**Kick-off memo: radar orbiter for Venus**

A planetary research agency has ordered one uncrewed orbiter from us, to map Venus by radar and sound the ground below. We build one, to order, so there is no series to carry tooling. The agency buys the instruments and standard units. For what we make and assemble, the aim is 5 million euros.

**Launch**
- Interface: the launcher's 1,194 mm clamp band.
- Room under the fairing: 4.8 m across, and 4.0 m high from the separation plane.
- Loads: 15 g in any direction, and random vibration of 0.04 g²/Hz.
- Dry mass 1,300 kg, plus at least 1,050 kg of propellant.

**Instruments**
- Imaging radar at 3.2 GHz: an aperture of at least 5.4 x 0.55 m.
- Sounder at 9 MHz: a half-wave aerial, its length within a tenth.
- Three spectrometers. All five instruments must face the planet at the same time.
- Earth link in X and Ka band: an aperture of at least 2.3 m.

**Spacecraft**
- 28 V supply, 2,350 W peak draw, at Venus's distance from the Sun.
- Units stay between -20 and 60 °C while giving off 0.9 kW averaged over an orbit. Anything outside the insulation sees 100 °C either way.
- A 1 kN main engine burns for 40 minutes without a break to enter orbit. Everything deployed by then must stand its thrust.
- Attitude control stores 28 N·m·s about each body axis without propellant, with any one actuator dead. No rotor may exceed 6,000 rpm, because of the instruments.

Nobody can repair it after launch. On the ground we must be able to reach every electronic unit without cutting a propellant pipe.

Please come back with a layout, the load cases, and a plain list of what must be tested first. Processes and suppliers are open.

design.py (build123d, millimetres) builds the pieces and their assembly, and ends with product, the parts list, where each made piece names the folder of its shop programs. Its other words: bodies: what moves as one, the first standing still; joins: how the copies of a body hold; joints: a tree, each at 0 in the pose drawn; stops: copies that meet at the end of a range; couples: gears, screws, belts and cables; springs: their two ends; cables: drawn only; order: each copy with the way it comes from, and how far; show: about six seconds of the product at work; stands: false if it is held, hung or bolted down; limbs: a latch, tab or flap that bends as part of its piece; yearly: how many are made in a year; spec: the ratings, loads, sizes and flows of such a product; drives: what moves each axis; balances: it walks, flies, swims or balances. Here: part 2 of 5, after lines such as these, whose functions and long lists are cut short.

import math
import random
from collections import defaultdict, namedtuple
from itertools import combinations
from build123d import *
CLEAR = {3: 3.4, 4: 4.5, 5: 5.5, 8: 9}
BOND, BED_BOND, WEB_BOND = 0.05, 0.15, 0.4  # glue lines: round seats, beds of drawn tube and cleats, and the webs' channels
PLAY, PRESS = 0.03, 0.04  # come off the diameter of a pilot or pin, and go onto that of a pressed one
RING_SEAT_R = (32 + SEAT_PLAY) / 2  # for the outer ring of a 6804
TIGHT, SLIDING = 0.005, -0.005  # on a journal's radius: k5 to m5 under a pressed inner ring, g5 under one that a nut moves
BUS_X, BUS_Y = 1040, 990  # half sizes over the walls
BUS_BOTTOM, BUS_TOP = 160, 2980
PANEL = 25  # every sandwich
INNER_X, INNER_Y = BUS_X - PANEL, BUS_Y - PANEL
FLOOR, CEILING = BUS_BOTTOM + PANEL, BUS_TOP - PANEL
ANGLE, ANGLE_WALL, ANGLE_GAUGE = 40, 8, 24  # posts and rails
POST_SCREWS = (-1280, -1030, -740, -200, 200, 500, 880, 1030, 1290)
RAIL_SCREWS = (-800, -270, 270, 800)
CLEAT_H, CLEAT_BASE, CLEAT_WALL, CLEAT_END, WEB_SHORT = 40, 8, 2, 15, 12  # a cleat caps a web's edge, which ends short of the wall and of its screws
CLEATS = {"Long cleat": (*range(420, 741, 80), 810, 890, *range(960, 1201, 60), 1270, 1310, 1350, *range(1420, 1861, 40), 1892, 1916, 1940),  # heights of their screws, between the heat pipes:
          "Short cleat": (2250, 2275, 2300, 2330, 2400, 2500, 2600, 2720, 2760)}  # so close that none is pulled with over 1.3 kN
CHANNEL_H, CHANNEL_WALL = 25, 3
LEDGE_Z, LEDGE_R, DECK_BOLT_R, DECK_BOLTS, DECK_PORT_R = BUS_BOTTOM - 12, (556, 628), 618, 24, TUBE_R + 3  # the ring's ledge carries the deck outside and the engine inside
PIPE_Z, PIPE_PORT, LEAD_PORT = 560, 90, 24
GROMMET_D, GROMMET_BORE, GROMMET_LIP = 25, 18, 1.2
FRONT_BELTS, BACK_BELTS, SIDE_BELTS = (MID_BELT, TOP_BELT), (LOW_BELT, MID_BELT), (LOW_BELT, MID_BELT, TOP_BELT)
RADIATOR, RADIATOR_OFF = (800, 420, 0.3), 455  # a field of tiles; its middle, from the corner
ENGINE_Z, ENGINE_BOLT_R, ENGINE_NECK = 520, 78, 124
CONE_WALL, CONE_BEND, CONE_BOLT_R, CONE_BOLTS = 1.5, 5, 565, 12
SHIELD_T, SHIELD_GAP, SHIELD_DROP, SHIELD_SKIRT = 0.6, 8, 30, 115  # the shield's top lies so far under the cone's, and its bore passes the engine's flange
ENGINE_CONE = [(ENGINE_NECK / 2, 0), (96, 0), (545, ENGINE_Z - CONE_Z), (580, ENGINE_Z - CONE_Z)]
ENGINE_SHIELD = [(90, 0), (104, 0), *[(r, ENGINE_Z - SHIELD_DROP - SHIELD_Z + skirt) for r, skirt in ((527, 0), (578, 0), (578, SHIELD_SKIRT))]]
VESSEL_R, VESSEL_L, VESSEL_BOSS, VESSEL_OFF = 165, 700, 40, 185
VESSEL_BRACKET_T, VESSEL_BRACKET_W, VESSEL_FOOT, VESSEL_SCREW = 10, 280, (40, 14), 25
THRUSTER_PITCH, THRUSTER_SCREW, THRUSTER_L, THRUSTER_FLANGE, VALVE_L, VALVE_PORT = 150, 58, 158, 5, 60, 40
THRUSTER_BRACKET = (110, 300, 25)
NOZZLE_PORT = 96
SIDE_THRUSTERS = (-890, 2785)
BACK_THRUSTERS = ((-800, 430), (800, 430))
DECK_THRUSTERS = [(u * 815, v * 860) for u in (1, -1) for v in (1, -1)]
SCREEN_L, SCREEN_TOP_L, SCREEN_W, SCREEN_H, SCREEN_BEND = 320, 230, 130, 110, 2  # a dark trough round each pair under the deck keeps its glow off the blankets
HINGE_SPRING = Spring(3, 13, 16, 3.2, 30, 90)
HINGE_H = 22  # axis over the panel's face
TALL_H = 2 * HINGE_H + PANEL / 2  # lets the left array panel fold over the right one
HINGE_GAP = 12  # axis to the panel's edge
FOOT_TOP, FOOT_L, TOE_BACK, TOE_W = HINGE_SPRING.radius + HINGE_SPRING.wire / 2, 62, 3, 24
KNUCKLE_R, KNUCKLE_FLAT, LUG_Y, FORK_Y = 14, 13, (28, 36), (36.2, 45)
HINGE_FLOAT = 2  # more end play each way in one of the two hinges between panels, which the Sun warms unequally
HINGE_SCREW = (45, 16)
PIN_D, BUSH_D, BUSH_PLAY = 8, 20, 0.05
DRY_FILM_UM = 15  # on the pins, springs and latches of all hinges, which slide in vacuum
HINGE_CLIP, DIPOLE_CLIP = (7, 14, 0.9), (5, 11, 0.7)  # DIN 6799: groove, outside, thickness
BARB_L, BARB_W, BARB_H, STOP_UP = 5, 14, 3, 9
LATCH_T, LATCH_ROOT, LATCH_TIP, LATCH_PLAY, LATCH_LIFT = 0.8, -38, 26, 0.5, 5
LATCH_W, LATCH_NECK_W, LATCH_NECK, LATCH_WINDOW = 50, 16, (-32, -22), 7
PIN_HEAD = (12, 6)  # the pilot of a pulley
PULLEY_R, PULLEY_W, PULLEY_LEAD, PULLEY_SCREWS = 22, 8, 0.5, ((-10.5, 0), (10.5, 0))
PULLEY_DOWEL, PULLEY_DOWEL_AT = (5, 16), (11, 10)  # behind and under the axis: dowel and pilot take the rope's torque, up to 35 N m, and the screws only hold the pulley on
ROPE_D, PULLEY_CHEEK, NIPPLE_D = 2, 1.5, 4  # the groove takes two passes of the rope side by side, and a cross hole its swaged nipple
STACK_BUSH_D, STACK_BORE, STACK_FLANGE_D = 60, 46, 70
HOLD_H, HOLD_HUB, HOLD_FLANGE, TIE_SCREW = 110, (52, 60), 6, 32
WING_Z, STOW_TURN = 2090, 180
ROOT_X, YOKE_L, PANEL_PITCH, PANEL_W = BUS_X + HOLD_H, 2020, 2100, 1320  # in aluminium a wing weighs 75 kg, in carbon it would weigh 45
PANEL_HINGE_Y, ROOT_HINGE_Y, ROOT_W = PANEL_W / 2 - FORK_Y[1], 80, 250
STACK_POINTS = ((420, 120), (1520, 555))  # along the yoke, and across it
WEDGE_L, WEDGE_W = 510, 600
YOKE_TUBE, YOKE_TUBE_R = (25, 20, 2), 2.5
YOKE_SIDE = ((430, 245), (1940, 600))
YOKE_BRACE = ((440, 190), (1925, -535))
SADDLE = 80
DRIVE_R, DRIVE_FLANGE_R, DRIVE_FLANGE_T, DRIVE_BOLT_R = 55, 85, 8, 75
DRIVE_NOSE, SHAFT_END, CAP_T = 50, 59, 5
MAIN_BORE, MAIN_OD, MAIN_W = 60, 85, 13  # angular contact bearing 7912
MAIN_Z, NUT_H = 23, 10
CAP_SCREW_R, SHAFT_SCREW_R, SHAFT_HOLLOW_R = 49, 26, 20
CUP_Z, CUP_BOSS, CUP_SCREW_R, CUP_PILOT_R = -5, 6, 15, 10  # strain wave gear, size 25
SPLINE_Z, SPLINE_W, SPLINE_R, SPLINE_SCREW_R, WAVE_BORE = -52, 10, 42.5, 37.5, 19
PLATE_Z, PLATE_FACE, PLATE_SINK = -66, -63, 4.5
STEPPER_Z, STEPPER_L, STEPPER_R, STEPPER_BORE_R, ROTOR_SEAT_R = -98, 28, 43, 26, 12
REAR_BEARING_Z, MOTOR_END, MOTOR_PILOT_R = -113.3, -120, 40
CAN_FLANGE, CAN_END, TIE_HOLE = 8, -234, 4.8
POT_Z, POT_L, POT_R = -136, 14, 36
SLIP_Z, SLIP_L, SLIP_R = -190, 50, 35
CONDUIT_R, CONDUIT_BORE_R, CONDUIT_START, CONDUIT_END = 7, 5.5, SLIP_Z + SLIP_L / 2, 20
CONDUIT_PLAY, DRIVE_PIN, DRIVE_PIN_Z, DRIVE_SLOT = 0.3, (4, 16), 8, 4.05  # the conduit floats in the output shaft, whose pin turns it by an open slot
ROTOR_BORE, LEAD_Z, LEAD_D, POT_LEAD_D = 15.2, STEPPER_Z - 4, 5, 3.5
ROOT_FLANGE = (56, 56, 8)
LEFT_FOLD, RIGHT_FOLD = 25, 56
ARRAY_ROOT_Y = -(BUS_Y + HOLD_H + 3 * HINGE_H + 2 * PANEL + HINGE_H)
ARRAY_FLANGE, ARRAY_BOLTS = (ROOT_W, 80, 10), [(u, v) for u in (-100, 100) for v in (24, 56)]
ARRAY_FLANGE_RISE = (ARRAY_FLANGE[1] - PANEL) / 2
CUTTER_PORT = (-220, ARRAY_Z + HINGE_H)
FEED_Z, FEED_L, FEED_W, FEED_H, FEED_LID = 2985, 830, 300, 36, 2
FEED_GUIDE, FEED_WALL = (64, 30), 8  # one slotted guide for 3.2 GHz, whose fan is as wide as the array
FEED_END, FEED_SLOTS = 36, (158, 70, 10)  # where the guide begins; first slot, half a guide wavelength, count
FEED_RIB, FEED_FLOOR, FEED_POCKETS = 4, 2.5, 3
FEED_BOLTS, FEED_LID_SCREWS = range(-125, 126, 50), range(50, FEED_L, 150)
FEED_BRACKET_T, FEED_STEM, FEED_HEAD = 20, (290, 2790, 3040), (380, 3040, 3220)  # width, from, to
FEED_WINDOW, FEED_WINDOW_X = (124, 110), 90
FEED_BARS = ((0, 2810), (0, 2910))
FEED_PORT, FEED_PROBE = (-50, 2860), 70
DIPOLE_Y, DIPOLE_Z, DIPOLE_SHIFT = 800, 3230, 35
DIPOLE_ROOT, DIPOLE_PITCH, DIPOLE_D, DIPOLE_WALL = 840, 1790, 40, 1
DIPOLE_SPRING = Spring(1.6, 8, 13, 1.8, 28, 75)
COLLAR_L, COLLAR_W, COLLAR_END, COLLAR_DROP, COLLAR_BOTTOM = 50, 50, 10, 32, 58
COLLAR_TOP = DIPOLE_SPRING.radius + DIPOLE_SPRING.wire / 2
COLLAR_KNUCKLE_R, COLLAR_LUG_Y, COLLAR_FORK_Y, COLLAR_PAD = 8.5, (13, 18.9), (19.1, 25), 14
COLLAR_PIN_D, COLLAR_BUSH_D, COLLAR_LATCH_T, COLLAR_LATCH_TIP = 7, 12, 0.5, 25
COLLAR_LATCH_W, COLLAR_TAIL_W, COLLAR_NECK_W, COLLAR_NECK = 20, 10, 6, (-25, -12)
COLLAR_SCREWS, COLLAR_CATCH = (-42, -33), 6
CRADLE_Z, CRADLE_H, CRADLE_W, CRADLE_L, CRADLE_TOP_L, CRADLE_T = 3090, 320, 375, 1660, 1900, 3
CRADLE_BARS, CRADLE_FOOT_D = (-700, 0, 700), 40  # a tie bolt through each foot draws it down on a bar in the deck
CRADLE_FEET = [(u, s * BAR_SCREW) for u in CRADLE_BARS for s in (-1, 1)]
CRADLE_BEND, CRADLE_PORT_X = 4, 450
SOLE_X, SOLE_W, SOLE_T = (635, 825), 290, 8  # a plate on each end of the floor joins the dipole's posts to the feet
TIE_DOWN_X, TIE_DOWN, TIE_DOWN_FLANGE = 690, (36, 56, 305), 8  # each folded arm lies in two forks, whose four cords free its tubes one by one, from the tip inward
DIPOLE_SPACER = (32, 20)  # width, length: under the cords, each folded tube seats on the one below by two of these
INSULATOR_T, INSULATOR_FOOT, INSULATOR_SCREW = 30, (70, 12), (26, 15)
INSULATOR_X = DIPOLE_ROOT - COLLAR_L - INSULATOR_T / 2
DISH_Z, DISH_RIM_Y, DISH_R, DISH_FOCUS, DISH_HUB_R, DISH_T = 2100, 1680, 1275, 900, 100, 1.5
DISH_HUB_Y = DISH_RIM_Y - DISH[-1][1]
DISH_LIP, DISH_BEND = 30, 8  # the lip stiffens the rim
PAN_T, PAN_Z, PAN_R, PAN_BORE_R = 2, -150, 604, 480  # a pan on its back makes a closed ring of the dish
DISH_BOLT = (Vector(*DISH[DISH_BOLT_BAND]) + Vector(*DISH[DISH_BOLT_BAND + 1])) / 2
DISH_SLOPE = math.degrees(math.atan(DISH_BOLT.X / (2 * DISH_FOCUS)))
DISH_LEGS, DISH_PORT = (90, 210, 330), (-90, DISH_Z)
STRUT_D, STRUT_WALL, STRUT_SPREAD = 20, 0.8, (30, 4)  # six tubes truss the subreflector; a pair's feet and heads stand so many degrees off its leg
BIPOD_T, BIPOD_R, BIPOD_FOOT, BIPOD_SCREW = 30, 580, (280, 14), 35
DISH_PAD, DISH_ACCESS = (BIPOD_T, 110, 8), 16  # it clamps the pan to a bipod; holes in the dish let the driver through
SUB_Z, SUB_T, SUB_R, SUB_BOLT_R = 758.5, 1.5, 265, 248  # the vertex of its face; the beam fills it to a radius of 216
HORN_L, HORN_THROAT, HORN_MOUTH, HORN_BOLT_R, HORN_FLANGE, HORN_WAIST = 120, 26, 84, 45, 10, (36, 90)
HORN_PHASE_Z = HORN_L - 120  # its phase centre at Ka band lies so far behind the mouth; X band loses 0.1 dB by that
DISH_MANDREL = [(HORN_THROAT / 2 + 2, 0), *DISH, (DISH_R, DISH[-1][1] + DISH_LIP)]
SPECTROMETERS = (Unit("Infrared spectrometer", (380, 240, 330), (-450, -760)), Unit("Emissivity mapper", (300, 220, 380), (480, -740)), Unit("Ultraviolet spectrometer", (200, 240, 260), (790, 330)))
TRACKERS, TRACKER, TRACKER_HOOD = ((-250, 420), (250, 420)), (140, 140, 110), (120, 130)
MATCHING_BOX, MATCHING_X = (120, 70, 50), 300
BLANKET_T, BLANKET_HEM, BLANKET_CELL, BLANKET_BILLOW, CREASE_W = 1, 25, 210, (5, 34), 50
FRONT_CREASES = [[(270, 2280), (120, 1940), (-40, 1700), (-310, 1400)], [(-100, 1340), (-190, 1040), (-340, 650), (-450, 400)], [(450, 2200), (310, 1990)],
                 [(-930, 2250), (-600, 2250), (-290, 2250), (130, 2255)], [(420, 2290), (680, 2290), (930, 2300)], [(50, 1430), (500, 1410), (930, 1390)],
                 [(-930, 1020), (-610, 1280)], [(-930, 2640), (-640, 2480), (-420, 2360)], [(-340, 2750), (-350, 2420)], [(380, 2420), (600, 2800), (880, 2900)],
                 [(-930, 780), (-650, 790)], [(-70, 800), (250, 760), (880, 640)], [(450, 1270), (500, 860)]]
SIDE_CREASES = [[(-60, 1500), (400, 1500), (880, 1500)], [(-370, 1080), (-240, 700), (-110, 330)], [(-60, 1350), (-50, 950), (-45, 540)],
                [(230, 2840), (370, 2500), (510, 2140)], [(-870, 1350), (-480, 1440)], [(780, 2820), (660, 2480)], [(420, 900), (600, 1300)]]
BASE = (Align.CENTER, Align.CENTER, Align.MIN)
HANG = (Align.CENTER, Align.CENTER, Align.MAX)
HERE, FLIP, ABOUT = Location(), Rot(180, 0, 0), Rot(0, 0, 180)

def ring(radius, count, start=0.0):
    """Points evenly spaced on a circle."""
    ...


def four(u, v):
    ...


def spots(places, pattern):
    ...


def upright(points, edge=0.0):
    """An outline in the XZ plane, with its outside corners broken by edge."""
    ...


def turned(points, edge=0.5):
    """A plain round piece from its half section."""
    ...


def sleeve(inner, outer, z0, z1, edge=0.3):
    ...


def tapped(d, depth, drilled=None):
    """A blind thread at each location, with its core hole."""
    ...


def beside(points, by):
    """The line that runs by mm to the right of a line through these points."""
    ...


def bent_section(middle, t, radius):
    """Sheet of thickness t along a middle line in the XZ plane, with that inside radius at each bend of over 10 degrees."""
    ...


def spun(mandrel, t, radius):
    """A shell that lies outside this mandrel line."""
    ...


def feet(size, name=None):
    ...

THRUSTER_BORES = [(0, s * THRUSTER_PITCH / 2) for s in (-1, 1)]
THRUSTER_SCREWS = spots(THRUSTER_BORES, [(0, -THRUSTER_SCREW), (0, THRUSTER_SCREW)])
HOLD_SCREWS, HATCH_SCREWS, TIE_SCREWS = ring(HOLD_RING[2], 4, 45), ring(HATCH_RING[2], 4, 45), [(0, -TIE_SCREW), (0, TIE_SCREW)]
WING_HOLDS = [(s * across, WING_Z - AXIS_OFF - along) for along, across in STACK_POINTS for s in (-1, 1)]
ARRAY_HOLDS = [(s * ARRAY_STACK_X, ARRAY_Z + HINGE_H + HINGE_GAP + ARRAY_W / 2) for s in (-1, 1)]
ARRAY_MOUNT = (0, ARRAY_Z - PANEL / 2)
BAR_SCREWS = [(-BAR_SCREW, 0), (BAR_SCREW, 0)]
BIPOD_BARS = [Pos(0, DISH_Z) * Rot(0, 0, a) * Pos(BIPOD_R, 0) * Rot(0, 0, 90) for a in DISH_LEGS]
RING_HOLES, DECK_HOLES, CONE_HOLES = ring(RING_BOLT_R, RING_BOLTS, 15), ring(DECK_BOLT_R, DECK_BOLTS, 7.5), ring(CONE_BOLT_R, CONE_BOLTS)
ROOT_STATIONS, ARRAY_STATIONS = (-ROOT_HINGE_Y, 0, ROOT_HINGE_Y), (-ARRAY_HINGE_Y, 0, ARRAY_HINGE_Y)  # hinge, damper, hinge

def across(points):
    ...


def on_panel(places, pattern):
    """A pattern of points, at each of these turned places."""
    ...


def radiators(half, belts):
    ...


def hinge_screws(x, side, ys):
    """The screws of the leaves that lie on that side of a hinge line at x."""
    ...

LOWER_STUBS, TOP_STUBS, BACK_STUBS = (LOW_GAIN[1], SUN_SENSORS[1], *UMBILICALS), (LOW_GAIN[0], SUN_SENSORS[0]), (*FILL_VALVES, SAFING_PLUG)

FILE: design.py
def angle_bar(length, holes, both_legs=False):
    """Equal angle along z with its heel on the axis, tapped M5 in the leg along x."""
    with BuildPart() as bar:
        with BuildSketch():
            Rectangle(ANGLE, ANGLE_WALL, align=Align.MIN)
            Rectangle(ANGLE_WALL, ANGLE, align=Align.MIN)
        extrude(amount=length / 2, both=True)
        with Locations(*[Pos(ANGLE_GAUGE, 0, z) * Rot(90, 0, 0) for z in holes], *[Pos(0, ANGLE_GAUGE, z) * Rot(0, -90, 0) for z in holes if both_legs]):
            Hole(2.5, ANGLE_WALL)
    return bar.part


def make_corner_post():
    return angle_bar(CEILING - FLOOR, POST_SCREWS, both_legs=True)


def make_long_rail():
    return angle_bar(2 * (INNER_X - ANGLE - 1), RAIL_SCREWS)


def make_short_rail():
    return angle_bar(2 * (INNER_Y - ANGLE - 1), RAIL_SCREWS)


def channel_section(wall, base, h, bond):
    """It opens toward +y, and takes a web's edge."""
    slot = PANEL + 2 * bond
    with BuildSketch() as section:
        Rectangle(slot + 2 * wall, h, align=(Align.CENTER, Align.MIN))
        with Locations((0, base)):
            Rectangle(slot, h, align=(Align.CENTER, Align.MIN), mode=Mode.SUBTRACT)
        chamfer(vertices().group_by(Axis.Y)[-1].sort_by(Axis.X)[1:3], wall / 2)
    return section.sketch


def cleat(levels):
    """Bonded to both skins of a web, so that the wall pulls on the web's middle plane. z = 0 at its lowest screw."""
    section = channel_section(CLEAT_WALL, CLEAT_BASE, CLEAT_H, BED_BOND).moved(Pos(0, 0, -CLEAT_END))
    with BuildPart() as cap:
        extrude(section, levels[-1] - levels[0] + 2 * CLEAT_END)
        with Locations(*[Pos(0, 0, z - levels[0]) * Rot(90, 0, 0) for z in levels]):
            Hole(2.5, CLEAT_BASE)
    return cap.part


def make_long_cleat():
    return cleat(CLEATS["Long cleat"])


def make_short_cleat():
    return cleat(CLEATS["Short cleat"])


def make_web_channel():
    section = channel_section(CHANNEL_WALL, CHANNEL_WALL, CHANNEL_H, WEB_BOND)
    with BuildPart() as channel:
        extrude(section, CEILING - FLOOR)
    return channel.part


# ---------------------------------------------------------------- blankets

# extent: u from, to, v from, to; openings: u, v, width, height (round if they are equal); calm: where it lies low; tents: where it passes over a hold-down's foot
Blanket = namedtuple("Blanket", "extent openings creases calm tents", defaults=[(), (), ()])
HOLD_OPENING, STUB_OPENING = (2 * HOLD_HUB[0] + 8,) * 2, (104, 104)
PAIR_OPENING = (THRUSTER_BRACKET[0] + 8, THRUSTER_BRACKET[1] + 8)
LEFT_RADIATORS, BACK_RADIATORS = radiators(INNER_Y, SIDE_BELTS), radiators(INNER_X, BACK_BELTS)


def openings(places, w, h):
    return [(u, v, w, h) for u, v in places]


def mirrored(run):
    return [(x, -y) for x, y in run]


def side_blanket(s, creases, tiles=()):
    """Seen from outside, so that u runs against y on the left wall."""
    holes = [(0, WING_Z, 130, 130), (s * SIDE_THRUSTERS[0], SIDE_THRUSTERS[1], *PAIR_OPENING), *openings(WING_HOLDS, *HOLD_OPENING), *openings(tiles, *RADIATOR[:2])]
    return Blanket((-BUS_Y, BUS_Y, BUS_BOTTOM, BUS_TOP), holes, creases, [(0, WING_Z)], WING_HOLDS)


BLANKETS = {
    "Right blanket": side_blanket(1, SIDE_CREASES),
    "Left blanket": side_blanket(-1, (), LEFT_RADIATORS),
    "Front blanket": Blanket((-BUS_X, BUS_X, BUS_BOTTOM, BUS_TOP), [(0, BUS_TOP, FEED_STEM[0] + 8, 2 * (BUS_TOP - FEED_STEM[1]) + 8), (*CUTTER_PORT, 30, 30),
                             (0, ARRAY_MOUNT[1] + ARRAY_FLANGE_RISE, ARRAY_FLANGE[0] + 8, ARRAY_FLANGE[1] + 8), *openings(ARRAY_HOLDS, *HOLD_OPENING)], FRONT_CREASES, tents=ARRAY_HOLDS),
    "Back blanket": Blanket((-BUS_X, BUS_X, BUS_BOTTOM, BUS_TOP), [*openings(TRACKERS, 310, 310), *openings(BACK_THRUSTERS, *PAIR_OPENING), (-DISH_PORT[0], DISH_PORT[1], 40, 40),
                            *openings([(-u, v) for u, v in BACK_STUBS], *STUB_OPENING), *openings(on_panel(BIPOD_BARS, [(0, 0)]), 300, 300), *openings(BACK_RADIATORS, *RADIATOR[:2])]),
    "Top blanket": Blanket((-BUS_X, BUS_X, -BUS_Y, BUS_Y), [*openings([unit.at for unit in SPECTROMETERS], 90, 90), *openings(spots([(0, DIPOLE_Y)], CRADLE_FEET), 50, 50),
                           (CRADLE_PORT_X, DIPOLE_Y, 50, 50), *openings(TOP_STUBS, *STUB_OPENING)]),
    "Lower blanket": Blanket((-BUS_X, BUS_X, -BUS_Y, BUS_Y), [(0, 0, 2 * LEDGE_R[1] + 10, 2 * LEDGE_R[1] + 10), *openings(DECK_THRUSTERS, SCREEN_L + 8, SCREEN_W + 8),
                             *openings(mirrored(LOWER_STUBS), *STUB_OPENING)]),
}


def facets(points):
    """Delaunay triangles over points (u, v, height), as triples of their numbers."""
    far = [(-1e6, -1e6), (1e6, -1e6), (0, 1e6)]
    flat = [complex(*p[:2]) + complex(math.sin(k), math.cos(3 * k)) * 1e-4 for k, p in enumerate([*points, *far])]

    def circle(triangle):
        a, b, c = (flat[k] for k in triangle)
        w = (c - a) / (b - a)
        centre = a + (b - a) * (w - abs(w) ** 2) / (2j * w.imag)
        return centre, abs(a - centre)

    first = tuple(range(len(points), len(flat)))
    circles = {first: circle(first)}
    for k in range(len(points)):
        broken = [t for t, (centre, r) in circles.items() if abs(flat[k] - centre) < r]
        edges = [e for t in broken for e in combinations(sorted(t), 2)]
        circles = {t: c for t, c in circles.items() if t not in broken} | {(*e, k): circle((*e, k)) for e in edges if edges.count(e) == 1}
    return [t for t in circles if max(t) < len(points)]


def pad(name, lift=0):
    """The solid under a blanket's creases and billows, raised by lift."""
    blanket, chance = BLANKETS[name], random.Random(name)
    u0, u1, v0, v1 = blanket.extent
    points = []
    for crease in blanket.creases:
        for line, height in ((crease, BLANKET_BILLOW[1] + 8), (beside(crease, CREASE_W), 14), (beside(crease, -1.5 * CREASE_W), 14)):
            points += [(round(u), round(v), height + chance.randint(-5, 5)) for u, v in line]
    columns, rows = round((u1 - u0) / BLANKET_CELL), round((v1 - v0) / BLANKET_CELL)
    points += [(round(u0 + (i + chance.uniform(0.15, 0.85)) * (u1 - u0) / columns), round(v0 + (j + chance.uniform(0.15, 0.85)) * (v1 - v0) / rows), chance.randint(*BLANKET_BILLOW))
               for i in range(columns) for j in range(rows)]
    kept = []
    for u, v, height in points:
        inside = min(u - u0, u1 - u, v - v0, v1 - v) - BLANKET_HEM
        height = max([height, *[16 for spot in blanket.tents if math.dist(spot, (u, v)) < 300]])
        if inside > 30 and all(math.dist((u, v), p[:2]) > 45 for p in kept):
            kept.append((u, v, round(min(height, inside / 2, *[14 for spot in blanket.calm if math.dist(spot, (u, v)) < 330]))))
    for inset, steps in ((BLANKET_HEM, 8), (0, 1)):
        a0, a1, b0, b1 = u0 + inset, u1 - inset, v0 + inset, v1 - inset
        corners = [Vector(a0, b0), Vector(a1, b0), Vector(a1, b1), Vector(a0, b1)]
        kept += [tuple(p + (q - p) * (k / steps)) for p, q in zip(corners, corners[1:] + corners) for k in range(steps)]
    top = [Vector(u, v, height + lift) for u, v, height in kept]
    below = [Vector(p.X, p.Y, lift / 2 - 20) for p in top[-4:]]
    sides = [(top[k - 4], top[(k + 1) % 4 - 4], below[(k + 1) % 4], below[k]) for k in range(4)]
    return Solid(Shell([Face(Wire.make_polygon(corners)) for corners in [*([top[k] for k in t] for t in facets(kept)), *sides, below]])).fix()


def cut_outs(name):
    with BuildSketch() as holes:
        for u, v, w, h in BLANKETS[name].openings:
            with Locations((u, v)):
                Circle(w / 2) if w == h else RectangleRounded(w, h, 6)
    return holes.sketch


def blanket(name):
    """Its hem is taped to the wall."""
    outside, under, holes = pad(name, BLANKET_T), pad(name), cut_outs(name)
    with BuildPart() as cloth:
        add(outside)
        add(under, mode=Mode.SUBTRACT)
        extrude(holes, amount=100, both=True, mode=Mode.SUBTRACT)
    return cloth.part


def make_right_blanket():
    return blanket("Right blanket")


def make_left_blanket():
    return blanket("Left blanket")


def make_front_blanket():
    return blanket("Front blanket")


def make_back_blanket():
    return blanket("Back blanket")


def make_top_blanket():
    return blanket("Top blanket")


def make_lower_blanket():
    return blanket("Lower blanket")


# ---------------------------------------------------------------- brackets of the propulsion


def make_engine_cone():
    shell = spun(ENGINE_CONE, CONE_WALL, CONE_BEND)
    with BuildPart() as cone:
        add(shell)
        with Locations(*ring(ENGINE_BOLT_R, 6), *CONE_HOLES):
            Hole(CLEAR[5] / 2)
    return cone.part


def make_engine_shield():  # its skirt screens the launch ring
    shell = spun(ENGINE_SHIELD, SHIELD_T, CONE_BEND)
    with BuildPart() as shield:
        add(shell)
        with Locations(*CONE_HOLES):
            Hole(CLEAR[5] / 2)
    return shield.part


SCREEN = [(s * (SCREEN_W - SHIELD_T) / 2, z) for s, z in ((-1, SCREEN_H), (-1, SHIELD_T / 2), (1, SHIELD_T / 2), (1, SCREEN_H))]


def make_thruster_screen():
    """A trough along y, whose sides grow shorter toward the nozzles."""
    section = bent_section(SCREEN, SHIELD_T, SCREEN_BEND)
    with BuildPart() as screen:
        extrude(section, SCREEN_L / 2, both=True)
        with BuildSketch(Plane.YZ):
            half = [(SCREEN_L / 2, 0), (SCREEN_L / 2, 20), (SCREEN_TOP_L / 2, SCREEN_H)]
            Polygon(*half, *[(-y, z) for y, z in half[::-1]], align=None)
        extrude(amount=SCREEN_W, both=True, mode=Mode.INTERSECT)
        for d, holes in ((VALVE_PORT, THRUSTER_BORES), (CLEAR[5], THRUSTER_SCREWS)):
            with Locations(*holes):
                Hole(d / 2)
    return screen.part


def make_thruster_bracket():
    w, length, t = THRUSTER_BRACKET
    with BuildPart() as bracket:
        with BuildSketch():
            RectangleRounded(w, length, 12)
            with Locations(*THRUSTER_BORES):
                Circle(NOZZLE_PORT / 2, mode=Mode.SUBTRACT)
        extrude(amount=t)
        with Locations(*THRUSTER_SCREWS):
            Hole(CLEAR[5] / 2)
    return bracket.part


def make_vessel_bracket():
    """An A-frame on a foot, which points away from the vessel."""
    half, (reach, sole) = VESSEL_BRACKET_W / 2, VESSEL_FOOT
    with BuildPart() as bracket:
        with BuildSketch(Plane.YZ):
            Polygon((-half, 0), (half, 0), (half, sole), (30, VESSEL_OFF + 36), (-30, VESSEL_OFF + 36), (-half, sole), align=None)
            with Locations((0, VESSEL_OFF)):
                Circle(VESSEL_BOSS / 2 + 0.25, mode=Mode.SUBTRACT)
        extrude(amount=VESSEL_BRACKET_T)
        with BuildSketch(Plane.YZ):
            Polygon((-85, sole + 16), (85, sole + 16), (0, VESSEL_OFF - 35), align=None)
            fillet(vertices(), 12)
        extrude(amount=VESSEL_BRACKET_T, mode=Mode.SUBTRACT)
        Box(reach, VESSEL_BRACKET_W, sole, align=(Align.MIN, Align.CENTER, Align.MIN))
        with Locations(*spots([(VESSEL_SCREW, 0)], across(BAR_SCREWS))):
            Hole(CLEAR[8] / 2)
    return bracket.part


# ---------------------------------------------------------------- wing drive

DRIVE_PIN_AT = Pos(0, CONDUIT_BORE_R, DRIVE_PIN_Z) * Rot(-90, 0, 0)


def make_drive_housing():
    section = upright([(DRIVE_R, SPLINE_Z + 3), (DRIVE_R, -DRIVE_FLANGE_T), (DRIVE_FLANGE_R, -DRIVE_FLANGE_T), (DRIVE_FLANGE_R, 0), (DRIVE_R, 0), (DRIVE_R, DRIVE_NOSE), (MAIN_OD / 2, DRIVE_NOSE),
                       (MAIN_OD / 2, MAIN_Z), (39.5, MAIN_Z), (39.5, 0), (33, 0), (33, SPLINE_Z + SPLINE_W), (SPLINE_R, SPLINE_Z + SPLINE_W), (SPLINE_R, SPLINE_Z + 3)], 0.5)
    with BuildPart() as housing:
        revolve(section, Axis.Z)
        with Locations(*ring(DRIVE_BOLT_R, 8, 22.5)):
            Hole(CLEAR[5] / 2)
        with Locations(Plane.XY.offset(DRIVE_NOSE)), PolarLocations(CAP_SCREW_R, 6):
            tapped(4, 9)
        with Locations(Pos(0, 0, SPLINE_Z + SPLINE_W) * Rot(180, 0, 0)), PolarLocations(SPLINE_SCREW_R, 6):
            tapped(4, 12)
    return housing.part


def make_bearing_cap():
    """Clamps the outer rings, and closes round the shaft with a narrow gap."""
    nose, seat = DRIVE_NOSE + 0.2, MAIN_Z + 2 * MAIN_W
    section = upright([(34.3, seat + 2), (39, seat + 2), (39, seat), ((MAIN_OD - PLAY) / 2, seat), ((MAIN_OD - PLAY) / 2, nose), (DRIVE_R, nose), (DRIVE_R, DRIVE_NOSE + CAP_T), (34.3, DRIVE_NOSE + CAP_T)], 0.3)
    with BuildPart() as cap:
        revolve(section, Axis.Z)
        with PolarLocations(CAP_SCREW_R, 6):
            Hole(CLEAR[4] / 2)
    return cap.part


def make_output_shaft():
    r, seat, tail = MAIN_BORE / 2, MAIN_Z + 2 * MAIN_W, MAIN_Z - NUT_H - 1
    pilot, bore = CUP_PILOT_R - PLAY / 2, CONDUIT_R + CONDUIT_PLAY
    section = upright([(pilot, CUP_Z - 3), (pilot, CUP_Z), (22, CUP_Z), (22, tail), (r - 1, tail), (r, tail + 1), (r, MAIN_Z - 2), (r - 1.2, MAIN_Z - 2), (r - 1.2, MAIN_Z + 1), (r, MAIN_Z + 1),
                       (r + TIGHT, MAIN_Z + 3), (r + TIGHT, seat), (34, seat), (34, SHAFT_END), (SHAFT_HOLLOW_R, SHAFT_END), (SHAFT_HOLLOW_R, CONDUIT_END), (bore, CONDUIT_END), (bore, CUP_Z - 3)], 0.5)
    with BuildPart() as shaft:
        revolve(section, Axis.Z)
        with Locations(Plane.XY.offset(SHAFT_END)), PolarLocations(SHAFT_SCREW_R, 4, 45):
            tapped(5, 9)
        with Locations(Pos(0, 0, CUP_Z) * Rot(180, 0, 0)), PolarLocations(CUP_SCREW_R, 6):
            tapped(4, 7)
        with Locations(DRIVE_PIN_AT):
            Cylinder(DRIVE_PIN[0] / 2, DRIVE_PIN[1] + 2, align=BASE, mode=Mode.SUBTRACT)
    return shaft.part


def make_bearing_plate():
    """Clamps the circular spline, and carries the rotor's front bearing and the motor."""
    front, pilot = SPLINE_Z + 2.5, STEPPER_R - PLAY / 2
    section = upright([(RING_SEAT_R, PLATE_Z), (pilot, PLATE_Z), (pilot, PLATE_FACE), (DRIVE_R, PLATE_FACE), (DRIVE_R, front), (SPLINE_R, front), (SPLINE_R, SPLINE_Z), (33, SPLINE_Z),
                       (33, SPLINE_Z - 3), (14.5, SPLINE_Z - 3), (14.5, PLATE_Z + 7), (RING_SEAT_R, PLATE_Z + 7)], 0.5)
    with BuildPart() as plate:
        revolve(section, Axis.Z)
        with Locations(Pos(0, 0, PLATE_Z) * Rot(180, 0, 0)), PolarLocations(SPLINE_SCREW_R, 6):
            CounterBoreHole(CLEAR[4] / 2, 4, PLATE_SINK)
        with PolarLocations(CAP_SCREW_R, 4, 45):
            Hole(2)
    return plate.part


def make_rotor_shaft():
    rear, seat, end = REAR_BEARING_Z + 7, ROTOR_SEAT_R - 0.02, SPLINE_Z + SPLINE_W
    top, press, journal = STEPPER_Z + STEPPER_L, (WAVE_BORE + PRESS) / 2, 10 + TIGHT
    return turned([(ROTOR_BORE / 2, REAR_BEARING_Z), (journal, REAR_BEARING_Z), (journal, rear), (seat, rear), (seat, top), (14, top), (14, top + 2), (12, top + 2), (12, PLATE_Z), (journal, PLATE_Z),
                   (journal, SPLINE_Z - 2), (press, SPLINE_Z - 2), (press, end), (ROTOR_BORE / 2, end)], 0.3)


def make_motor_housing():
    rear = REAR_BEARING_Z + 7
    section = upright([(13, MOTOR_END + 2), (MOTOR_PILOT_R, MOTOR_END + 2), (MOTOR_PILOT_R, MOTOR_END), (DRIVE_R, MOTOR_END), (DRIVE_R, PLATE_FACE), (STEPPER_R, PLATE_FACE), (STEPPER_R, STEPPER_Z),
                       (39, STEPPER_Z), (39, rear), (RING_SEAT_R, rear), (RING_SEAT_R, REAR_BEARING_Z - 0.7), (13, REAR_BEARING_Z - 0.7)], 0.5)
    with BuildPart() as housing:
        revolve(section, Axis.Z)
        with PolarLocations(CAP_SCREW_R, 4, 45):
            Hole(TIE_HOLE / 2)
        with Locations(Pos(0, -DRIVE_R, LEAD_Z) * Rot(90, 0, 0)):
            Hole(LEAD_D / 2, 20)
    return housing.part

def make_slip_ring_housing():
    pilot, flange = MOTOR_PILOT_R - PLAY / 2, MOTOR_END - CAN_FLANGE
    section = upright([(0, CAN_END), (40, CAN_END), (40, flange), (DRIVE_R, flange), (DRIVE_R, MOTOR_END), (pilot, MOTOR_END), (pilot, MOTOR_END + 1.5), (POT_R, MOTOR_END + 1.5), (POT_R, POT_Z),
                       (SLIP_R, POT_Z), (SLIP_R, SLIP_Z), (30, SLIP_Z), (30, CAN_END + 6), (0, CAN_END + 6)], 0.5)
    with BuildPart() as housing:
        revolve(section, Axis.Z)
        with PolarLocations(CAP_SCREW_R, 4, 45):
            Hole(CLEAR[4] / 2)
        with Locations((0, 0, CAN_END + 6)):
            Hole(10, 6)  # M20 x 1.5
        with Locations(Pos(0, -40, POT_Z - 2) * Rot(90, 0, 0)):
            Hole(POT_LEAD_D / 2, 8)
    return housing.part


def make_cable_conduit():
    with BuildPart() as conduit:
        with BuildSketch(Plane.XY.offset(CONDUIT_START)):
            Circle(CONDUIT_R)
            Circle(CONDUIT_BORE_R, mode=Mode.SUBTRACT)
        extrude(amount=CONDUIT_END - CONDUIT_START)
        with BuildSketch(Plane.XZ), Locations((0, CONDUIT_END)):
            SlotCenterToCenter(2 * (CONDUIT_END - DRIVE_PIN_Z + 1), DRIVE_SLOT, rotation=90)
        extrude(amount=-CONDUIT_R, mode=Mode.SUBTRACT)
    return conduit.part


ROOT_REACH = ROOT_X - INNER_X - SHAFT_END
ARRAY_REACH = -ARRAY_ROOT_Y - BUS_Y


def root_tee(reach, flange, bolts, rise=0):
    """A flange on x = 0, its middle rise above the plate's, and a plate that carries two forks and a damper for an axis at reach."""
    w, h, t = flange
    with BuildPart() as tee:
        with BuildSketch():
            neck = [(0, w / 2), (t, w / 2), (t + 4, ROOT_W / 2)] if w < ROOT_W else [(0, w / 2)]
            half = [*neck, (reach - HINGE_GAP, ROOT_W / 2)]
            Polygon(*[(x, -y) for x, y in half], *half[::-1], align=None)
            if w < ROOT_W:
                fillet([v for v in vertices() if v.X == t], 7)
        extrude(amount=PANEL / 2, both=True)
        with Locations((0, 0, rise)):
            Box(t, w, h, align=(Align.MIN, Align.CENTER, Align.CENTER))
        with Locations(*hinge_screws(reach, -1, ROOT_STATIONS)):
            Hole(CLEAR[5] / 2)
        with Locations(Plane.YZ.offset(t)), Locations(*bolts):
            Hole(CLEAR[5] / 2, t)
    return tee.part


def make_root_bracket():
    tee = root_tee(ROOT_REACH, ROOT_FLANGE, ring(SHAFT_SCREW_R, 4, 45))
    with BuildPart() as bracket:
        add(tee)
        with Locations(Rot(0, -90, 0)):
            Cylinder(SHAFT_HOLLOW_R - PLAY / 2, 3, align=BASE)
        with BuildSketch(Plane.XY.offset(-7)):
            with Locations((ROOT_REACH, 0)):
                SlotOverall(2 * (ROOT_REACH - 14), 14)
        extrude(amount=PANEL, mode=Mode.SUBTRACT)
        with Locations(Pos(-3, 0, 0) * Rot(0, -90, 0)):
            Hole(6, 28)
    return bracket.part


def make_array_bracket():
    tee = root_tee(ARRAY_REACH, ARRAY_FLANGE, ARRAY_BOLTS, ARRAY_FLANGE_RISE)
    with BuildPart() as bracket:
        add(tee)
        with BuildSketch(), Locations(*[(ARRAY_REACH / 2 - 25, s * 58) for s in (-1, 1)]):
            RectangleRounded(130, 90, 14)
        extrude(amount=PANEL, both=True, mode=Mode.SUBTRACT)
    return bracket.part


# ---------------------------------------------------------------- yoke: x runs out from the root hinge, z = 0 is the wing's middle plane


def along(run):
    """The place of a tube that runs from one point to the other."""
    (x0, y0), (x1, y1) = run
    return Pos((x0 + x1) / 2, (y0 + y1) / 2) * Rot(0, 0, math.degrees(math.atan2(y1 - y0, x1 - x0)))


def tube_beds(runs):
    """The beds, open below, in which the tubes are bonded."""
    with BuildSketch(Plane.XY.offset(YOKE_TUBE[1] / 2)) as beds:
        for run in runs:
            with Locations(along(run)):
                RectangleRounded(math.dist(*run) + 14, YOKE_TUBE[0] + 2 * BED_BOND, 6.5)
    return beds.sketch


def yoke_tube(run):
    w, h, wall = YOKE_TUBE
    with BuildPart() as tube:
        with BuildSketch(Plane.YZ):
            RectangleRounded(w, h, YOKE_TUBE_R)
            RectangleRounded(w - 2 * wall, h - 2 * wall, YOKE_TUBE_R - wall, mode=Mode.SUBTRACT)
        extrude(amount=math.dist(*run) / 2, both=True)
    return tube.part


def make_yoke_tube():
    return yoke_tube(YOKE_SIDE)


def make_yoke_brace():
    return yoke_tube(YOKE_BRACE)


def make_yoke_root():
    beds = tube_beds([YOKE_SIDE, mirrored(YOKE_SIDE), YOKE_BRACE])
    with BuildPart() as wedge:
        with BuildSketch():
            half = [(HINGE_GAP, ROOT_W / 2), (80, ROOT_W / 2), (WEDGE_L, WEDGE_W / 2)]
            Polygon(*mirrored(half), *half[::-1], align=None)
        extrude(amount=PANEL / 2, both=True)
        extrude(beds, -PANEL, mode=Mode.SUBTRACT)
        with BuildSketch(Plane.XY.offset(YOKE_TUBE[1] / 2)):
            for pocket in ([(85, 6), (230, 6), (230, 174), (85, 115)], [(240, 6), (372, 6), (372, 215), (330, 215), (240, 178)]):
                Polygon(*pocket, align=None)
            mirror(about=Plane.XZ)
            with Locations((441, 0)):
                Rectangle(118, 150)
            fillet(vertices(), 12)
        extrude(amount=-PANEL, mode=Mode.SUBTRACT)
        with Locations(*hinge_screws(0, 1, ROOT_STATIONS)):
            Hole(CLEAR[5] / 2)
        with Locations(*[(STACK_POINTS[0][0], s * STACK_POINTS[0][1]) for s in (-1, 1)]):
            Hole(STACK_BUSH_D / 2 + BOND)
    return wedge.part


def yoke_end(side, runs, inner):
    """The fitting at one of the first panel's corners, about its own hinge line."""
    beds, edge = tube_beds(runs).moved(Pos(-YOKE_L, -side * PANEL_HINGE_Y)), FORK_Y[1]
    with BuildPart() as fitting:
        with BuildSketch():
            outline = [(-HINGE_GAP, edge), (-70, edge), (-150, -5), (-150, -inner), (-85, -inner), (-HINGE_GAP, -edge)]
            Polygon(*(outline if side > 0 else mirrored(outline)[::-1]), align=None)
        extrude(amount=PANEL / 2, both=True)
        extrude(beds, -PANEL, mode=Mode.SUBTRACT)
        with Locations(*hinge_screws(0, -1, [0])):
            Hole(CLEAR[5] / 2)
    return fitting.part


def make_yoke_end():
    return yoke_end(1, [YOKE_SIDE], 58)


def make_yoke_corner():
    return yoke_end(-1, [mirrored(YOKE_SIDE), YOKE_BRACE], 135)


SIDE_ANGLE = along(YOKE_SIDE).orientation.Z
SADDLE_OFF = (along(YOKE_SIDE).inverse() * Pos(*STACK_POINTS[1])).position.Y  # from the stack bush to the tube


def make_yoke_saddle():
    with BuildPart() as saddle:
        with BuildSketch():
            with Locations((0, SADDLE / 2)):
                RectangleRounded(SADDLE, SADDLE / 2 + SADDLE_OFF + 21, 6, align=(Align.CENTER, Align.MAX))
        extrude(amount=PANEL / 2, both=True)
        with Locations((0, -SADDLE_OFF, YOKE_TUBE[1] / 2)):
            Box(SADDLE, YOKE_TUBE[0] + 2 * BED_BOND, PANEL, align=HANG, mode=Mode.SUBTRACT)
        Hole(STACK_BUSH_D / 2 + BOND)
    return saddle.part


# ---------------------------------------------------------------- hinges


def leaf(height, cheeks):
    """Foot, toe and two knuckles, lying toward -x."""
    with BuildPart() as half:
        with Locations((-TOE_BACK, 0, -height)):
            Box(FOOT_L - TOE_BACK, 2 * cheeks[1], height - FOOT_TOP, align=(Align.MAX, Align.CENTER, Align.MIN))
            Box(HINGE_GAP - TOE_BACK - BOND, TOE_W, PANEL, align=(Align.MAX, Align.CENTER, Align.MAX))
        with BuildSketch(Plane.XZ.offset(cheeks[0])):
            Circle(KNUCKLE_R)
            rise = Vector(-KNUCKLE_R, 0).rotate(Axis.Z, -45)
            Polygon((0, 0), (rise.X, rise.Y), (rise.X - rise.Y - FOOT_TOP, -FOOT_TOP), (-FOOT_L, -FOOT_TOP), (-FOOT_L, -HINGE_H), (-TOE_BACK, -HINGE_H), (-TOE_BACK, 0), align=None)
            fillet(vertices().sort_by_distance((-34, -FOOT_TOP))[0], 6)
            with Locations((-TOE_BACK, -KNUCKLE_FLAT)):
                Rectangle(KNUCKLE_R, KNUCKLE_R, align=(Align.MIN, Align.MAX), mode=Mode.SUBTRACT)
        cheek = extrude(amount=cheeks[1] - cheeks[0])
        mirror(cheek, Plane.XZ)
        with Locations(*hinge_screws(0, -1, [0])):
            Hole(2.5)
    return half.part


def fork(height):
    blank = leaf(height, FORK_Y)
    with BuildPart() as half:
        add(blank)
        with Locations(Plane.XZ):
            Hole(PIN_D / 2)
            with Locations(*PULLEY_SCREWS):
                Hole(1.5)
    return half.part


def lug(height, end_play=0):
    """It carries the bush, the stop screw and the barb that the latch drops over."""
    blank, bottom = leaf(height, (LUG_Y[0], LUG_Y[1] - end_play)), -height - PANEL
    with BuildPart() as half:
        add(blank)
        with Locations((-HINGE_GAP + BOND, 0, bottom)):
            Box(BARB_L, BARB_W - 2 * end_play, BARB_H, align=(Align.MIN, Align.CENTER, Align.MAX))
        with Locations(Plane.XZ):
            Hole(BUSH_D / 2)
        with Locations(Pos(0, 0, bottom + STOP_UP) * Rot(0, 90, 0)):
            Hole(2.5)
    return half.part


def make_hinge_fork():
    blank = fork(HINGE_H)
    with BuildPart() as half:
        add(blank)
        with Locations(Plane.XZ.offset(FORK_Y[1])), Locations((-PULLEY_DOWEL_AT[0], -PULLEY_DOWEL_AT[1])):
            Hole(PULLEY_DOWEL[0] / 2, FORK_Y[1] - FORK_Y[0])
    return half.part


def make_hinge_lug():
    return lug(HINGE_H)


def make_tall_fork():
    return fork(TALL_H)


def make_tall_lug():
    return lug(TALL_H)


def make_floating_lug():
    return lug(HINGE_H, HINGE_FLOAT)


def make_tall_floating_lug():
    return lug(TALL_H, HINGE_FLOAT)


def shank_radius(d):
    return (d - PLAY) / 2 - DRY_FILM_UM / 1000


def clip_pin(d, head, grip, groove, _, clip_t):
    """Headed, and grooved for a DIN 6799 clip; the shank leaves room for its dry film."""
    r, rim, far = shank_radius(d), (head[0] - PLAY) / 2, grip + 0.2
    return turned([(0, -head[1]), (rim, -head[1]), (rim, 0), (r, 0), (r, far), (groove / 2, far), (groove / 2, far + clip_t + 0.05), (r, far + clip_t + 0.05), (r, far + 2.5), (r - 0.5, far + 3), (0, far + 3)], 0)


def make_hinge_pin():
    return clip_pin(PIN_D, PIN_HEAD, 2 * FORK_Y[1], *HINGE_CLIP)


def lug_bush(half_length):  # also the spring's arbor
    return sleeve((PIN_D + BUSH_PLAY) / 2, (BUSH_D + PRESS) / 2, -half_length, half_length, 0.5)


def make_hinge_bush():
    return lug_bush(LUG_Y[1])


def make_floating_bush():
    return lug_bush(LUG_Y[1] - HINGE_FLOAT)


def torsion_spring(spring, folded=0):
    """Wound about z, with a leg for each leaf; folding winds it tighter."""
    turns = spring.coils + folded / 360
    with BuildPart() as wound:
        with BuildSketch(Plane.XZ), Locations((spring.radius, turns * spring.pitch / 2)):
            SlotCenterToCenter(turns * spring.pitch, spring.wire, rotation=90)
        revolve()
        with Locations(Pos(spring.radius, 0, 0) * Rot(90, 0, 0), Rot(0, 0, folded) * Pos(spring.radius, 0, turns * spring.pitch) * Rot(-90, 0, 0)):
            Cylinder(spring.wire / 2 - 0.01, spring.leg, align=BASE)
    return wound.part


def make_hinge_spring():
    return torsion_spring(HINGE_SPRING)


def make_left_array_spring():
    return torsion_spring(HINGE_SPRING, LEFT_FOLD)


def make_right_array_spring():
    return torsion_spring(HINGE_SPRING, RIGHT_FOLD)


def make_hinge_latch():
    """Lies under the fork's panel; its window drops over the lug's barb. It bends in its neck, and its broad head stays flat under the barb's pull."""
    with BuildPart() as latch:
        with BuildSketch():
            half = [(-HINGE_SCREW[0] - 9, LATCH_W / 2), (LATCH_ROOT, LATCH_W / 2), *[(x, LATCH_NECK_W / 2) for x in LATCH_NECK], (0, LATCH_W / 2), (LATCH_TIP, LATCH_W / 2)]
            Polygon(*mirrored(half), *half[::-1], align=None)
            fillet(vertices(), 3)
            with Locations((HINGE_GAP + LATCH_PLAY, 0)):
                RectangleRounded(LATCH_WINDOW, BARB_W + 3, 1, align=(Align.MAX, Align.CENTER), mode=Mode.SUBTRACT)
            with Locations(*hinge_screws(0, -1, [0])):
                Circle(CLEAR[5] / 2, mode=Mode.SUBTRACT)
        extrude(amount=-LATCH_T)
    return latch.part


def pulley(r):
    """r: to the middle of the rope."""
    floor, rim, far = r - ROPE_D / 2, r + 1.5 * ROPE_D, PULLEY_W - PULLEY_CHEEK
    section = upright([(PIN_HEAD[0] / 2, PULLEY_LEAD), (PIN_HEAD[0] / 2 + PULLEY_LEAD, 0), (rim, 0), (rim, PULLEY_CHEEK), (floor, PULLEY_CHEEK), (floor, far), (rim, far), (rim, PULLEY_W), (PIN_HEAD[0] / 2, PULLEY_W)])
    with BuildPart() as sheave:
        revolve(section, Axis.Z)
        with Locations(*PULLEY_SCREWS):
            Hole(CLEAR[3] / 2)
        with Locations(PULLEY_DOWEL_AT):
            Hole(PULLEY_DOWEL[0] / 2)
        with Locations((r - ROPE_D, 0)):
            Hole(NIPPLE_D / 2)
    return sheave.part


def make_hinge_pulley():
    return pulley(PULLEY_R)


def make_root_pulley():  # twice the size: the root turns half as far as the panel lines
    return pulley(2 * PULLEY_R)


# ---------------------------------------------------------------- dipole


def collar(cheeks, bore, screws):
    """Takes a tube from -x. Its end face is the stop when open, its two pads when folded."""
    with BuildPart() as half:
        with BuildSketch(Plane.YZ):
            with Locations((0, -COLLAR_TOP)):
                Rectangle(COLLAR_W, COLLAR_BOTTOM - COLLAR_TOP, align=(Align.CENTER, Align.MAX))
            fillet(vertices().group_by(Axis.Y)[0], 16)
        extrude(amount=-COLLAR_L)
        with BuildSketch():
            for y0, y1, x in ((COLLAR_LUG_Y[0], COLLAR_W / 2, -COLLAR_PAD), (*cheeks, -4)):
                Polygon((-COLLAR_L, y0), (x, y0), (x, y1), (-COLLAR_L, y1), align=None)
            fillet([v for v in vertices() if v.X == -COLLAR_PAD and round(v.Y, 1) in (COLLAR_LUG_Y[1], COLLAR_FORK_Y[0])], 3)
            mirror(about=Plane.XZ)
        extrude(amount=-COLLAR_TOP)
        with BuildSketch(Plane.XZ.offset(cheeks[0])):
            Circle(COLLAR_KNUCKLE_R)
            Polygon((0, 0), (-COLLAR_PAD, 0), (-COLLAR_PAD, -COLLAR_TOP), (0, -COLLAR_TOP), align=None)
            fillet(vertices().sort_by_distance((-COLLAR_KNUCKLE_R, 0))[0], 3.2)
        knuckle = extrude(amount=cheeks[1] - cheeks[0])
        mirror(knuckle, Plane.XZ)
        with BuildSketch(Plane.XZ.offset(cheeks[0])), Locations((0, -COLLAR_KNUCKLE_R - 3.2)):
            Circle(3.2)
        relief = extrude(amount=COLLAR_W / 2, mode=Mode.SUBTRACT)
        mirror(relief, Plane.XZ, mode=Mode.SUBTRACT)
        with Locations(Plane.XZ):
            Hole(bore / 2)
        with Locations(Pos(-COLLAR_L, 0, -COLLAR_DROP) * Rot(0, -90, 0)):
            Hole(DIPOLE_D / 2 + BOND, COLLAR_L - COLLAR_END)
        with Locations(*[Pos(x, 0, -COLLAR_BOTTOM) * Rot(180, 0, 0) for x in screws]):
            Hole(1.5, 8) if min(screws) < -COLLAR_END else tapped(3, 6)
    return half.part


def make_dipole_fork():
    return collar(COLLAR_FORK_Y, COLLAR_PIN_D, COLLAR_SCREWS)


def make_dipole_lug():
    return collar(COLLAR_LUG_Y, COLLAR_BUSH_D, [-COLLAR_CATCH])


def make_dipole_pin():
    return clip_pin(COLLAR_PIN_D, (COLLAR_PIN_D + 4, 2), COLLAR_W, *DIPOLE_CLIP)


def make_dipole_bush():
    return sleeve((COLLAR_PIN_D + BUSH_PLAY) / 2, (COLLAR_BUSH_D + PRESS) / 2, -COLLAR_LUG_Y[1], COLLAR_LUG_Y[1], 0.5)


def make_dipole_spring():
    return torsion_spring(DIPOLE_SPRING)


def make_dipole_latch():
    """Its window drops over a screw's head on the lug. It bends in its neck, and its broad head stays flat when the tube rebounds."""
    with BuildPart() as latch:
        with BuildSketch():
            tail = [(x, COLLAR_TAIL_W / 2) for x in (COLLAR_SCREWS[0] - 6, COLLAR_SCREWS[1] + 4)]
            half = [*tail, *[(x, COLLAR_NECK_W / 2) for x in COLLAR_NECK], (0, COLLAR_LATCH_W / 2), (COLLAR_LATCH_TIP, COLLAR_LATCH_W / 2)]
            Polygon(*mirrored(half), *half[::-1], align=None)
            fillet(vertices(), 2)
            with Locations((COLLAR_CATCH + CAP_HEAD[3][0] / 2 + LATCH_PLAY, 0)):
                RectangleRounded(LATCH_WINDOW, 7, 1, align=(Align.MAX, Align.CENTER), mode=Mode.SUBTRACT)
            with Locations(*[(x, 0) for x in COLLAR_SCREWS]):
                Circle(CLEAR[3] / 2, mode=Mode.SUBTRACT)
        extrude(amount=-COLLAR_LATCH_T)
    return latch.part


def make_dipole_tube():
    with BuildPart() as tube:
        with BuildSketch(Plane.YZ.offset(COLLAR_END)):
            Circle(DIPOLE_D / 2)
            Circle(DIPOLE_D / 2 - DIPOLE_WALL, mode=Mode.SUBTRACT)
        extrude(amount=DIPOLE_PITCH - 2 * COLLAR_END)
    return tube.part


def make_dipole_tip():
    bore = DIPOLE_D / 2 + BOND
    return turned([(0, 0), (COLLAR_W / 2 - 5, 0), (COLLAR_W / 2, 5), (COLLAR_W / 2, COLLAR_L), (bore, COLLAR_L), (bore, COLLAR_END), (0, COLLAR_END)])


def make_dipole_spacer():
    """Two seats back to back, for the tube that it is bonded to and the one that it is folded onto."""
    with BuildPart() as spacer:
        with BuildSketch():
            Rectangle(2 * COLLAR_DROP - 26, DIPOLE_SPACER[0])
            with GridLocations(2 * COLLAR_DROP, 0, 2, 1):
                Circle(DIPOLE_D / 2 + BOND, mode=Mode.SUBTRACT)
        extrude(amount=DIPOLE_SPACER[1] / 2, both=True)
    return spacer.part


INSULATOR_H = DIPOLE_Z - CRADLE_Z - CRADLE_T - SOLE_T


def make_root_insulator():
    with BuildPart() as post:
        with BuildSketch(Plane.YZ):
            with Locations((0, INSULATOR_H)):
                Circle(COLLAR_W / 2)
            Rectangle(COLLAR_W, INSULATOR_H, align=(Align.CENTER, Align.MIN))
        extrude(amount=INSULATOR_T / 2, both=True)
        Box(INSULATOR_FOOT[0], COLLAR_W, INSULATOR_FOOT[1], align=BASE)
        with Locations(*four(*INSULATOR_SCREW)):
            Hole(CLEAR[5] / 2, INSULATOR_FOOT[1] + 1)
        with Locations(Pos(INSULATOR_T / 2, 0, INSULATOR_H) * Rot(0, 90, 0)):
            Cylinder(DIPOLE_D / 2, COLLAR_L - COLLAR_END - 1, align=BASE)
    return post.part


CRADLE = [(s * (CRADLE_W - CRADLE_T) / 2, z) for s, z in ((-1, CRADLE_H), (-1, CRADLE_T / 2), (1, CRADLE_T / 2), (1, CRADLE_H))]
INSULATOR_SCREWS = spots([(s * INSULATOR_X, -s * DIPOLE_SHIFT) for s in (1, -1)], four(*INSULATOR_SCREW))
TIE_DOWNS = [(end * s * TIE_DOWN_X, -s * DIPOLE_SHIFT) for end in (-1, 1) for s in (1, -1)]  # the far ones of the right and the left arm, then the near ones
POST_BOLTS = INSULATOR_SCREWS + spots(TIE_DOWNS, across(TIE_SCREWS))


def make_cradle():
    """A trough along y, whose sides grow longer toward the top."""
    section = bent_section(CRADLE, CRADLE_T, CRADLE_BEND)
    with BuildPart() as trough:
        extrude(section, CRADLE_TOP_L / 2, both=True)
        with BuildSketch(Plane.YZ):
            half = [(CRADLE_L / 2, 0), (CRADLE_L / 2, 20), (CRADLE_TOP_L / 2, CRADLE_H)]
            Polygon(*half, *[(-y, z) for y, z in half[::-1]], align=None)
        extrude(amount=CRADLE_W, both=True, mode=Mode.INTERSECT)
        for d, holes in ((8, CRADLE_FEET), (5, POST_BOLTS + spots([(MATCHING_X, 0)], feet(MATCHING_BOX)))):
            with Locations(*[(v, -u) for u, v in holes]):
                Hole(CLEAR[d] / 2)
        with Locations((0, -CRADLE_PORT_X)):
            Hole(GROMMET_D / 2)
    return trough.part


def make_cradle_sole():
    with BuildPart() as sole:
        with BuildSketch():
            with Locations((SOLE_X[0], 0)):
                RectangleRounded(SOLE_X[1] - SOLE_X[0], SOLE_W, 12, align=(Align.MIN, Align.CENTER))
            for d, holes in ((8, CRADLE_FEET), (5, POST_BOLTS)):
                with Locations(*[(u, v) for u, v in holes if u > 0]):
                    Circle(CLEAR[d] / 2, mode=Mode.SUBTRACT)
        extrude(amount=SOLE_T)
    return sole.part


def make_cradle_foot():
    return sleeve(CLEAR[8] / 2, CRADLE_FOOT_D / 2, 0, CRADLE_Z - BUS_TOP, 0.5)


# ---------------------------------------------------------------- radar feed: x across, y outward from the bracket

FEED_LID_HOLES = [(s * (FEED_GUIDE[0] + FEED_WALL) / 2, y) for s in (-1, 1) for y in FEED_LID_SCREWS]
FEED_SCREWS = spots(FEED_BARS, BAR_SCREWS)


def make_feed_bracket():
    with BuildPart() as bracket:
        with BuildSketch():
            for w, z0, z1 in (FEED_STEM, FEED_HEAD):
                with Locations((0, z0 - FEED_Z)):
                    Rectangle(w, z1 - z0, align=(Align.CENTER, Align.MIN))
            with Locations(*[(s * FEED_WINDOW_X, (FEED_HEAD[1] + FEED_HEAD[2]) / 2 - FEED_Z) for s in (-1, 1)]):
                Rectangle(*FEED_WINDOW, mode=Mode.SUBTRACT)
            fillet(vertices(), 9)
        extrude(amount=FEED_BRACKET_T)
        with Locations(*[(u, v - FEED_Z) for u, v in FEED_SCREWS], *[(u, FEED_H / 2) for u in FEED_BOLTS]):
            Hole(CLEAR[8] / 2)
        with Locations((FEED_PORT[0], FEED_PORT[1] - FEED_Z)):
            Hole(LEAD_PORT / 2)
    return bracket.part


def make_feed_body():
    """The guide lies along its middle, between pockets that lighten it; all are open below."""
    inner, pitch = FEED_GUIDE[0] / 2 + FEED_WALL, (FEED_L - FEED_END) / FEED_POCKETS
    w = FEED_W / 2 - FEED_RIB - inner
    with BuildPart() as body:
        Box(FEED_W, FEED_L, FEED_H, align=(Align.CENTER, Align.MIN, Align.MIN))
        with BuildSketch(), Locations((0, FEED_END)):
            RectangleRounded(FEED_GUIDE[0], FEED_L - FEED_END - FEED_WALL, 11, align=(Align.CENTER, Align.MIN))
        extrude(amount=FEED_GUIDE[1], mode=Mode.SUBTRACT)
        with BuildSketch(), Locations(*[(s * (inner + w / 2), FEED_END + k * pitch) for s in (-1, 1) for k in range(FEED_POCKETS)]):
            RectangleRounded(w, pitch - FEED_RIB, 11, align=(Align.CENTER, Align.MIN))
        extrude(amount=FEED_H - FEED_FLOOR, mode=Mode.SUBTRACT)
        with Locations(*[Pos(x, y) * Rot(180, 0, 0) for x, y in FEED_LID_HOLES]):
            tapped(3, 7)
        with Locations(*[Pos(x, 0, FEED_H / 2) * Rot(90, 0, 0) for x in FEED_BOLTS]):
            tapped(8, 23)
    return body.part


def make_slot_plate():
    first, pitch, count = FEED_SLOTS
    with BuildPart() as plate:
        with BuildSketch():
            Rectangle(FEED_W, FEED_L, align=(Align.CENTER, Align.MIN))
            with Locations(*[((-1) ** k * 8, first + pitch * k) for k in range(count)]):
                SlotOverall(46, 5, rotation=90, mode=Mode.SUBTRACT)
            with Locations(*FEED_LID_HOLES):
                Circle(CLEAR[3] / 2, mode=Mode.SUBTRACT)
            with Locations((0, FEED_PROBE)):
                Circle(6, mode=Mode.SUBTRACT)
        extrude(amount=-FEED_LID)
    return plate.part


# ---------------------------------------------------------------- dish

DISH_BOLT_AT = Pos(DISH_BOLT.X, 0, DISH_BOLT.Y) * Rot(0, -DISH_SLOPE, 0)  # on the dish's front, square to it
WALL_LEVEL = BUS_Y - DISH_HUB_Y


def near_bolt(bolt, run, rise):
    """A point of the XZ plane beside a bolt."""
    spot = (bolt * Pos(run, 0, rise)).position
    return spot.X, spot.Z


def hyperboloid(r, behind=0):
    """A point of the subreflector's face, or so far behind it, from its vertex; and the slope there. The foci are the dish's focus and the horn's phase centre."""
    c = (DISH_FOCUS - DISH_HUB_R**2 / (4 * DISH_FOCUS) - HORN_PHASE_Z) / 2
    a = SUB_Z - HORN_PHASE_Z - c
    root = math.sqrt(1 + r * r / (c * c - a * a))
    slope = math.atan(a * r / (c * c - a * a) / root)
    return (r - behind * math.sin(slope), a * (root - 1) + behind * math.cos(slope)), math.degrees(slope)


SUB_BOLT_AT = Pos(SUB_BOLT_R, 0, hyperboloid(SUB_BOLT_R)[0][1]) * Rot(0, -hyperboloid(SUB_BOLT_R)[1], 0)  # on its face, square to it
SUB_SEAT = Pos(0, 0, SUB_Z) * SUB_BOLT_AT
STRUT_FEET, STRUT_HEADS = ([Rot(0, 0, a + s * spread) for a in DISH_LEGS for s in (-1, 1)] for spread in STRUT_SPREAD)
STRUT_SEATS = [(foot * DISH_BOLT_AT * Pos(0, 0, 0.03), head * SUB_SEAT * FLIP * Pos(0, 0, 0.02)) for foot, head in zip(STRUT_FEET, STRUT_HEADS)]  # z stands square on each
STRUT_LINE = STRUT_SEATS[0][1].position - STRUT_SEATS[0][0].position
FOOT_MITRE, HEAD_MITRE = (Plane(seat).z_dir.get_angle(STRUT_LINE * way) for seat, way in zip(STRUT_SEATS[0], (1, -1)))
PAN = [(PAN_BORE_R, PAN_Z), (PAN_R, PAN_Z), *[near_bolt(DISH_BOLT_AT, run, -DISH_T - BOND) for run in (-25, 25)]]
BIPOD_H, BIPOD_SCREWS = PAN_Z - PAN_T - WALL_LEVEL, [(0, -BIPOD_SCREW), (0, BIPOD_SCREW)]
BIPODS = [Rot(0, 0, a) * Pos(BIPOD_R, 0) for a in DISH_LEGS]
PAN_SCREWS = on_panel(BIPODS, BIPOD_SCREWS)


def make_dish():
    shell = spun(DISH_MANDREL, DISH_T, DISH_BEND)
    with BuildPart() as dish:
        add(shell)
        with Locations(*[turn * DISH_BOLT_AT * Pos(0, 0, 5) for turn in STRUT_FEET]):
            Hole(CLEAR[5] / 2, 10)
        with Locations(*PAN_SCREWS):
            Hole(DISH_ACCESS / 2)
        with PolarLocations(HORN_BOLT_R, 4, 45):
            Hole(CLEAR[5] / 2)
    return dish.part


def make_dish_pan():
    """Its brim is bonded to the dish all round, and screwed through to the struts."""
    shell = spun(PAN, PAN_T, DISH_BEND)
    with BuildPart() as pan:
        add(shell)
        with Locations(*[turn * DISH_BOLT_AT for turn in STRUT_FEET]):
            Hole(CLEAR[5] / 2, 10)
        with Locations(*PAN_SCREWS):
            Hole(CLEAR[8] / 2)
    return pan.part


def make_dish_pad():
    with BuildPart() as pad:
        with BuildSketch():
            RectangleRounded(*DISH_PAD[:2], 8)
            with Locations(*BIPOD_SCREWS):
                Circle(CLEAR[8] / 2, mode=Mode.SUBTRACT)
        extrude(amount=DISH_PAD[2])
    return pad.part
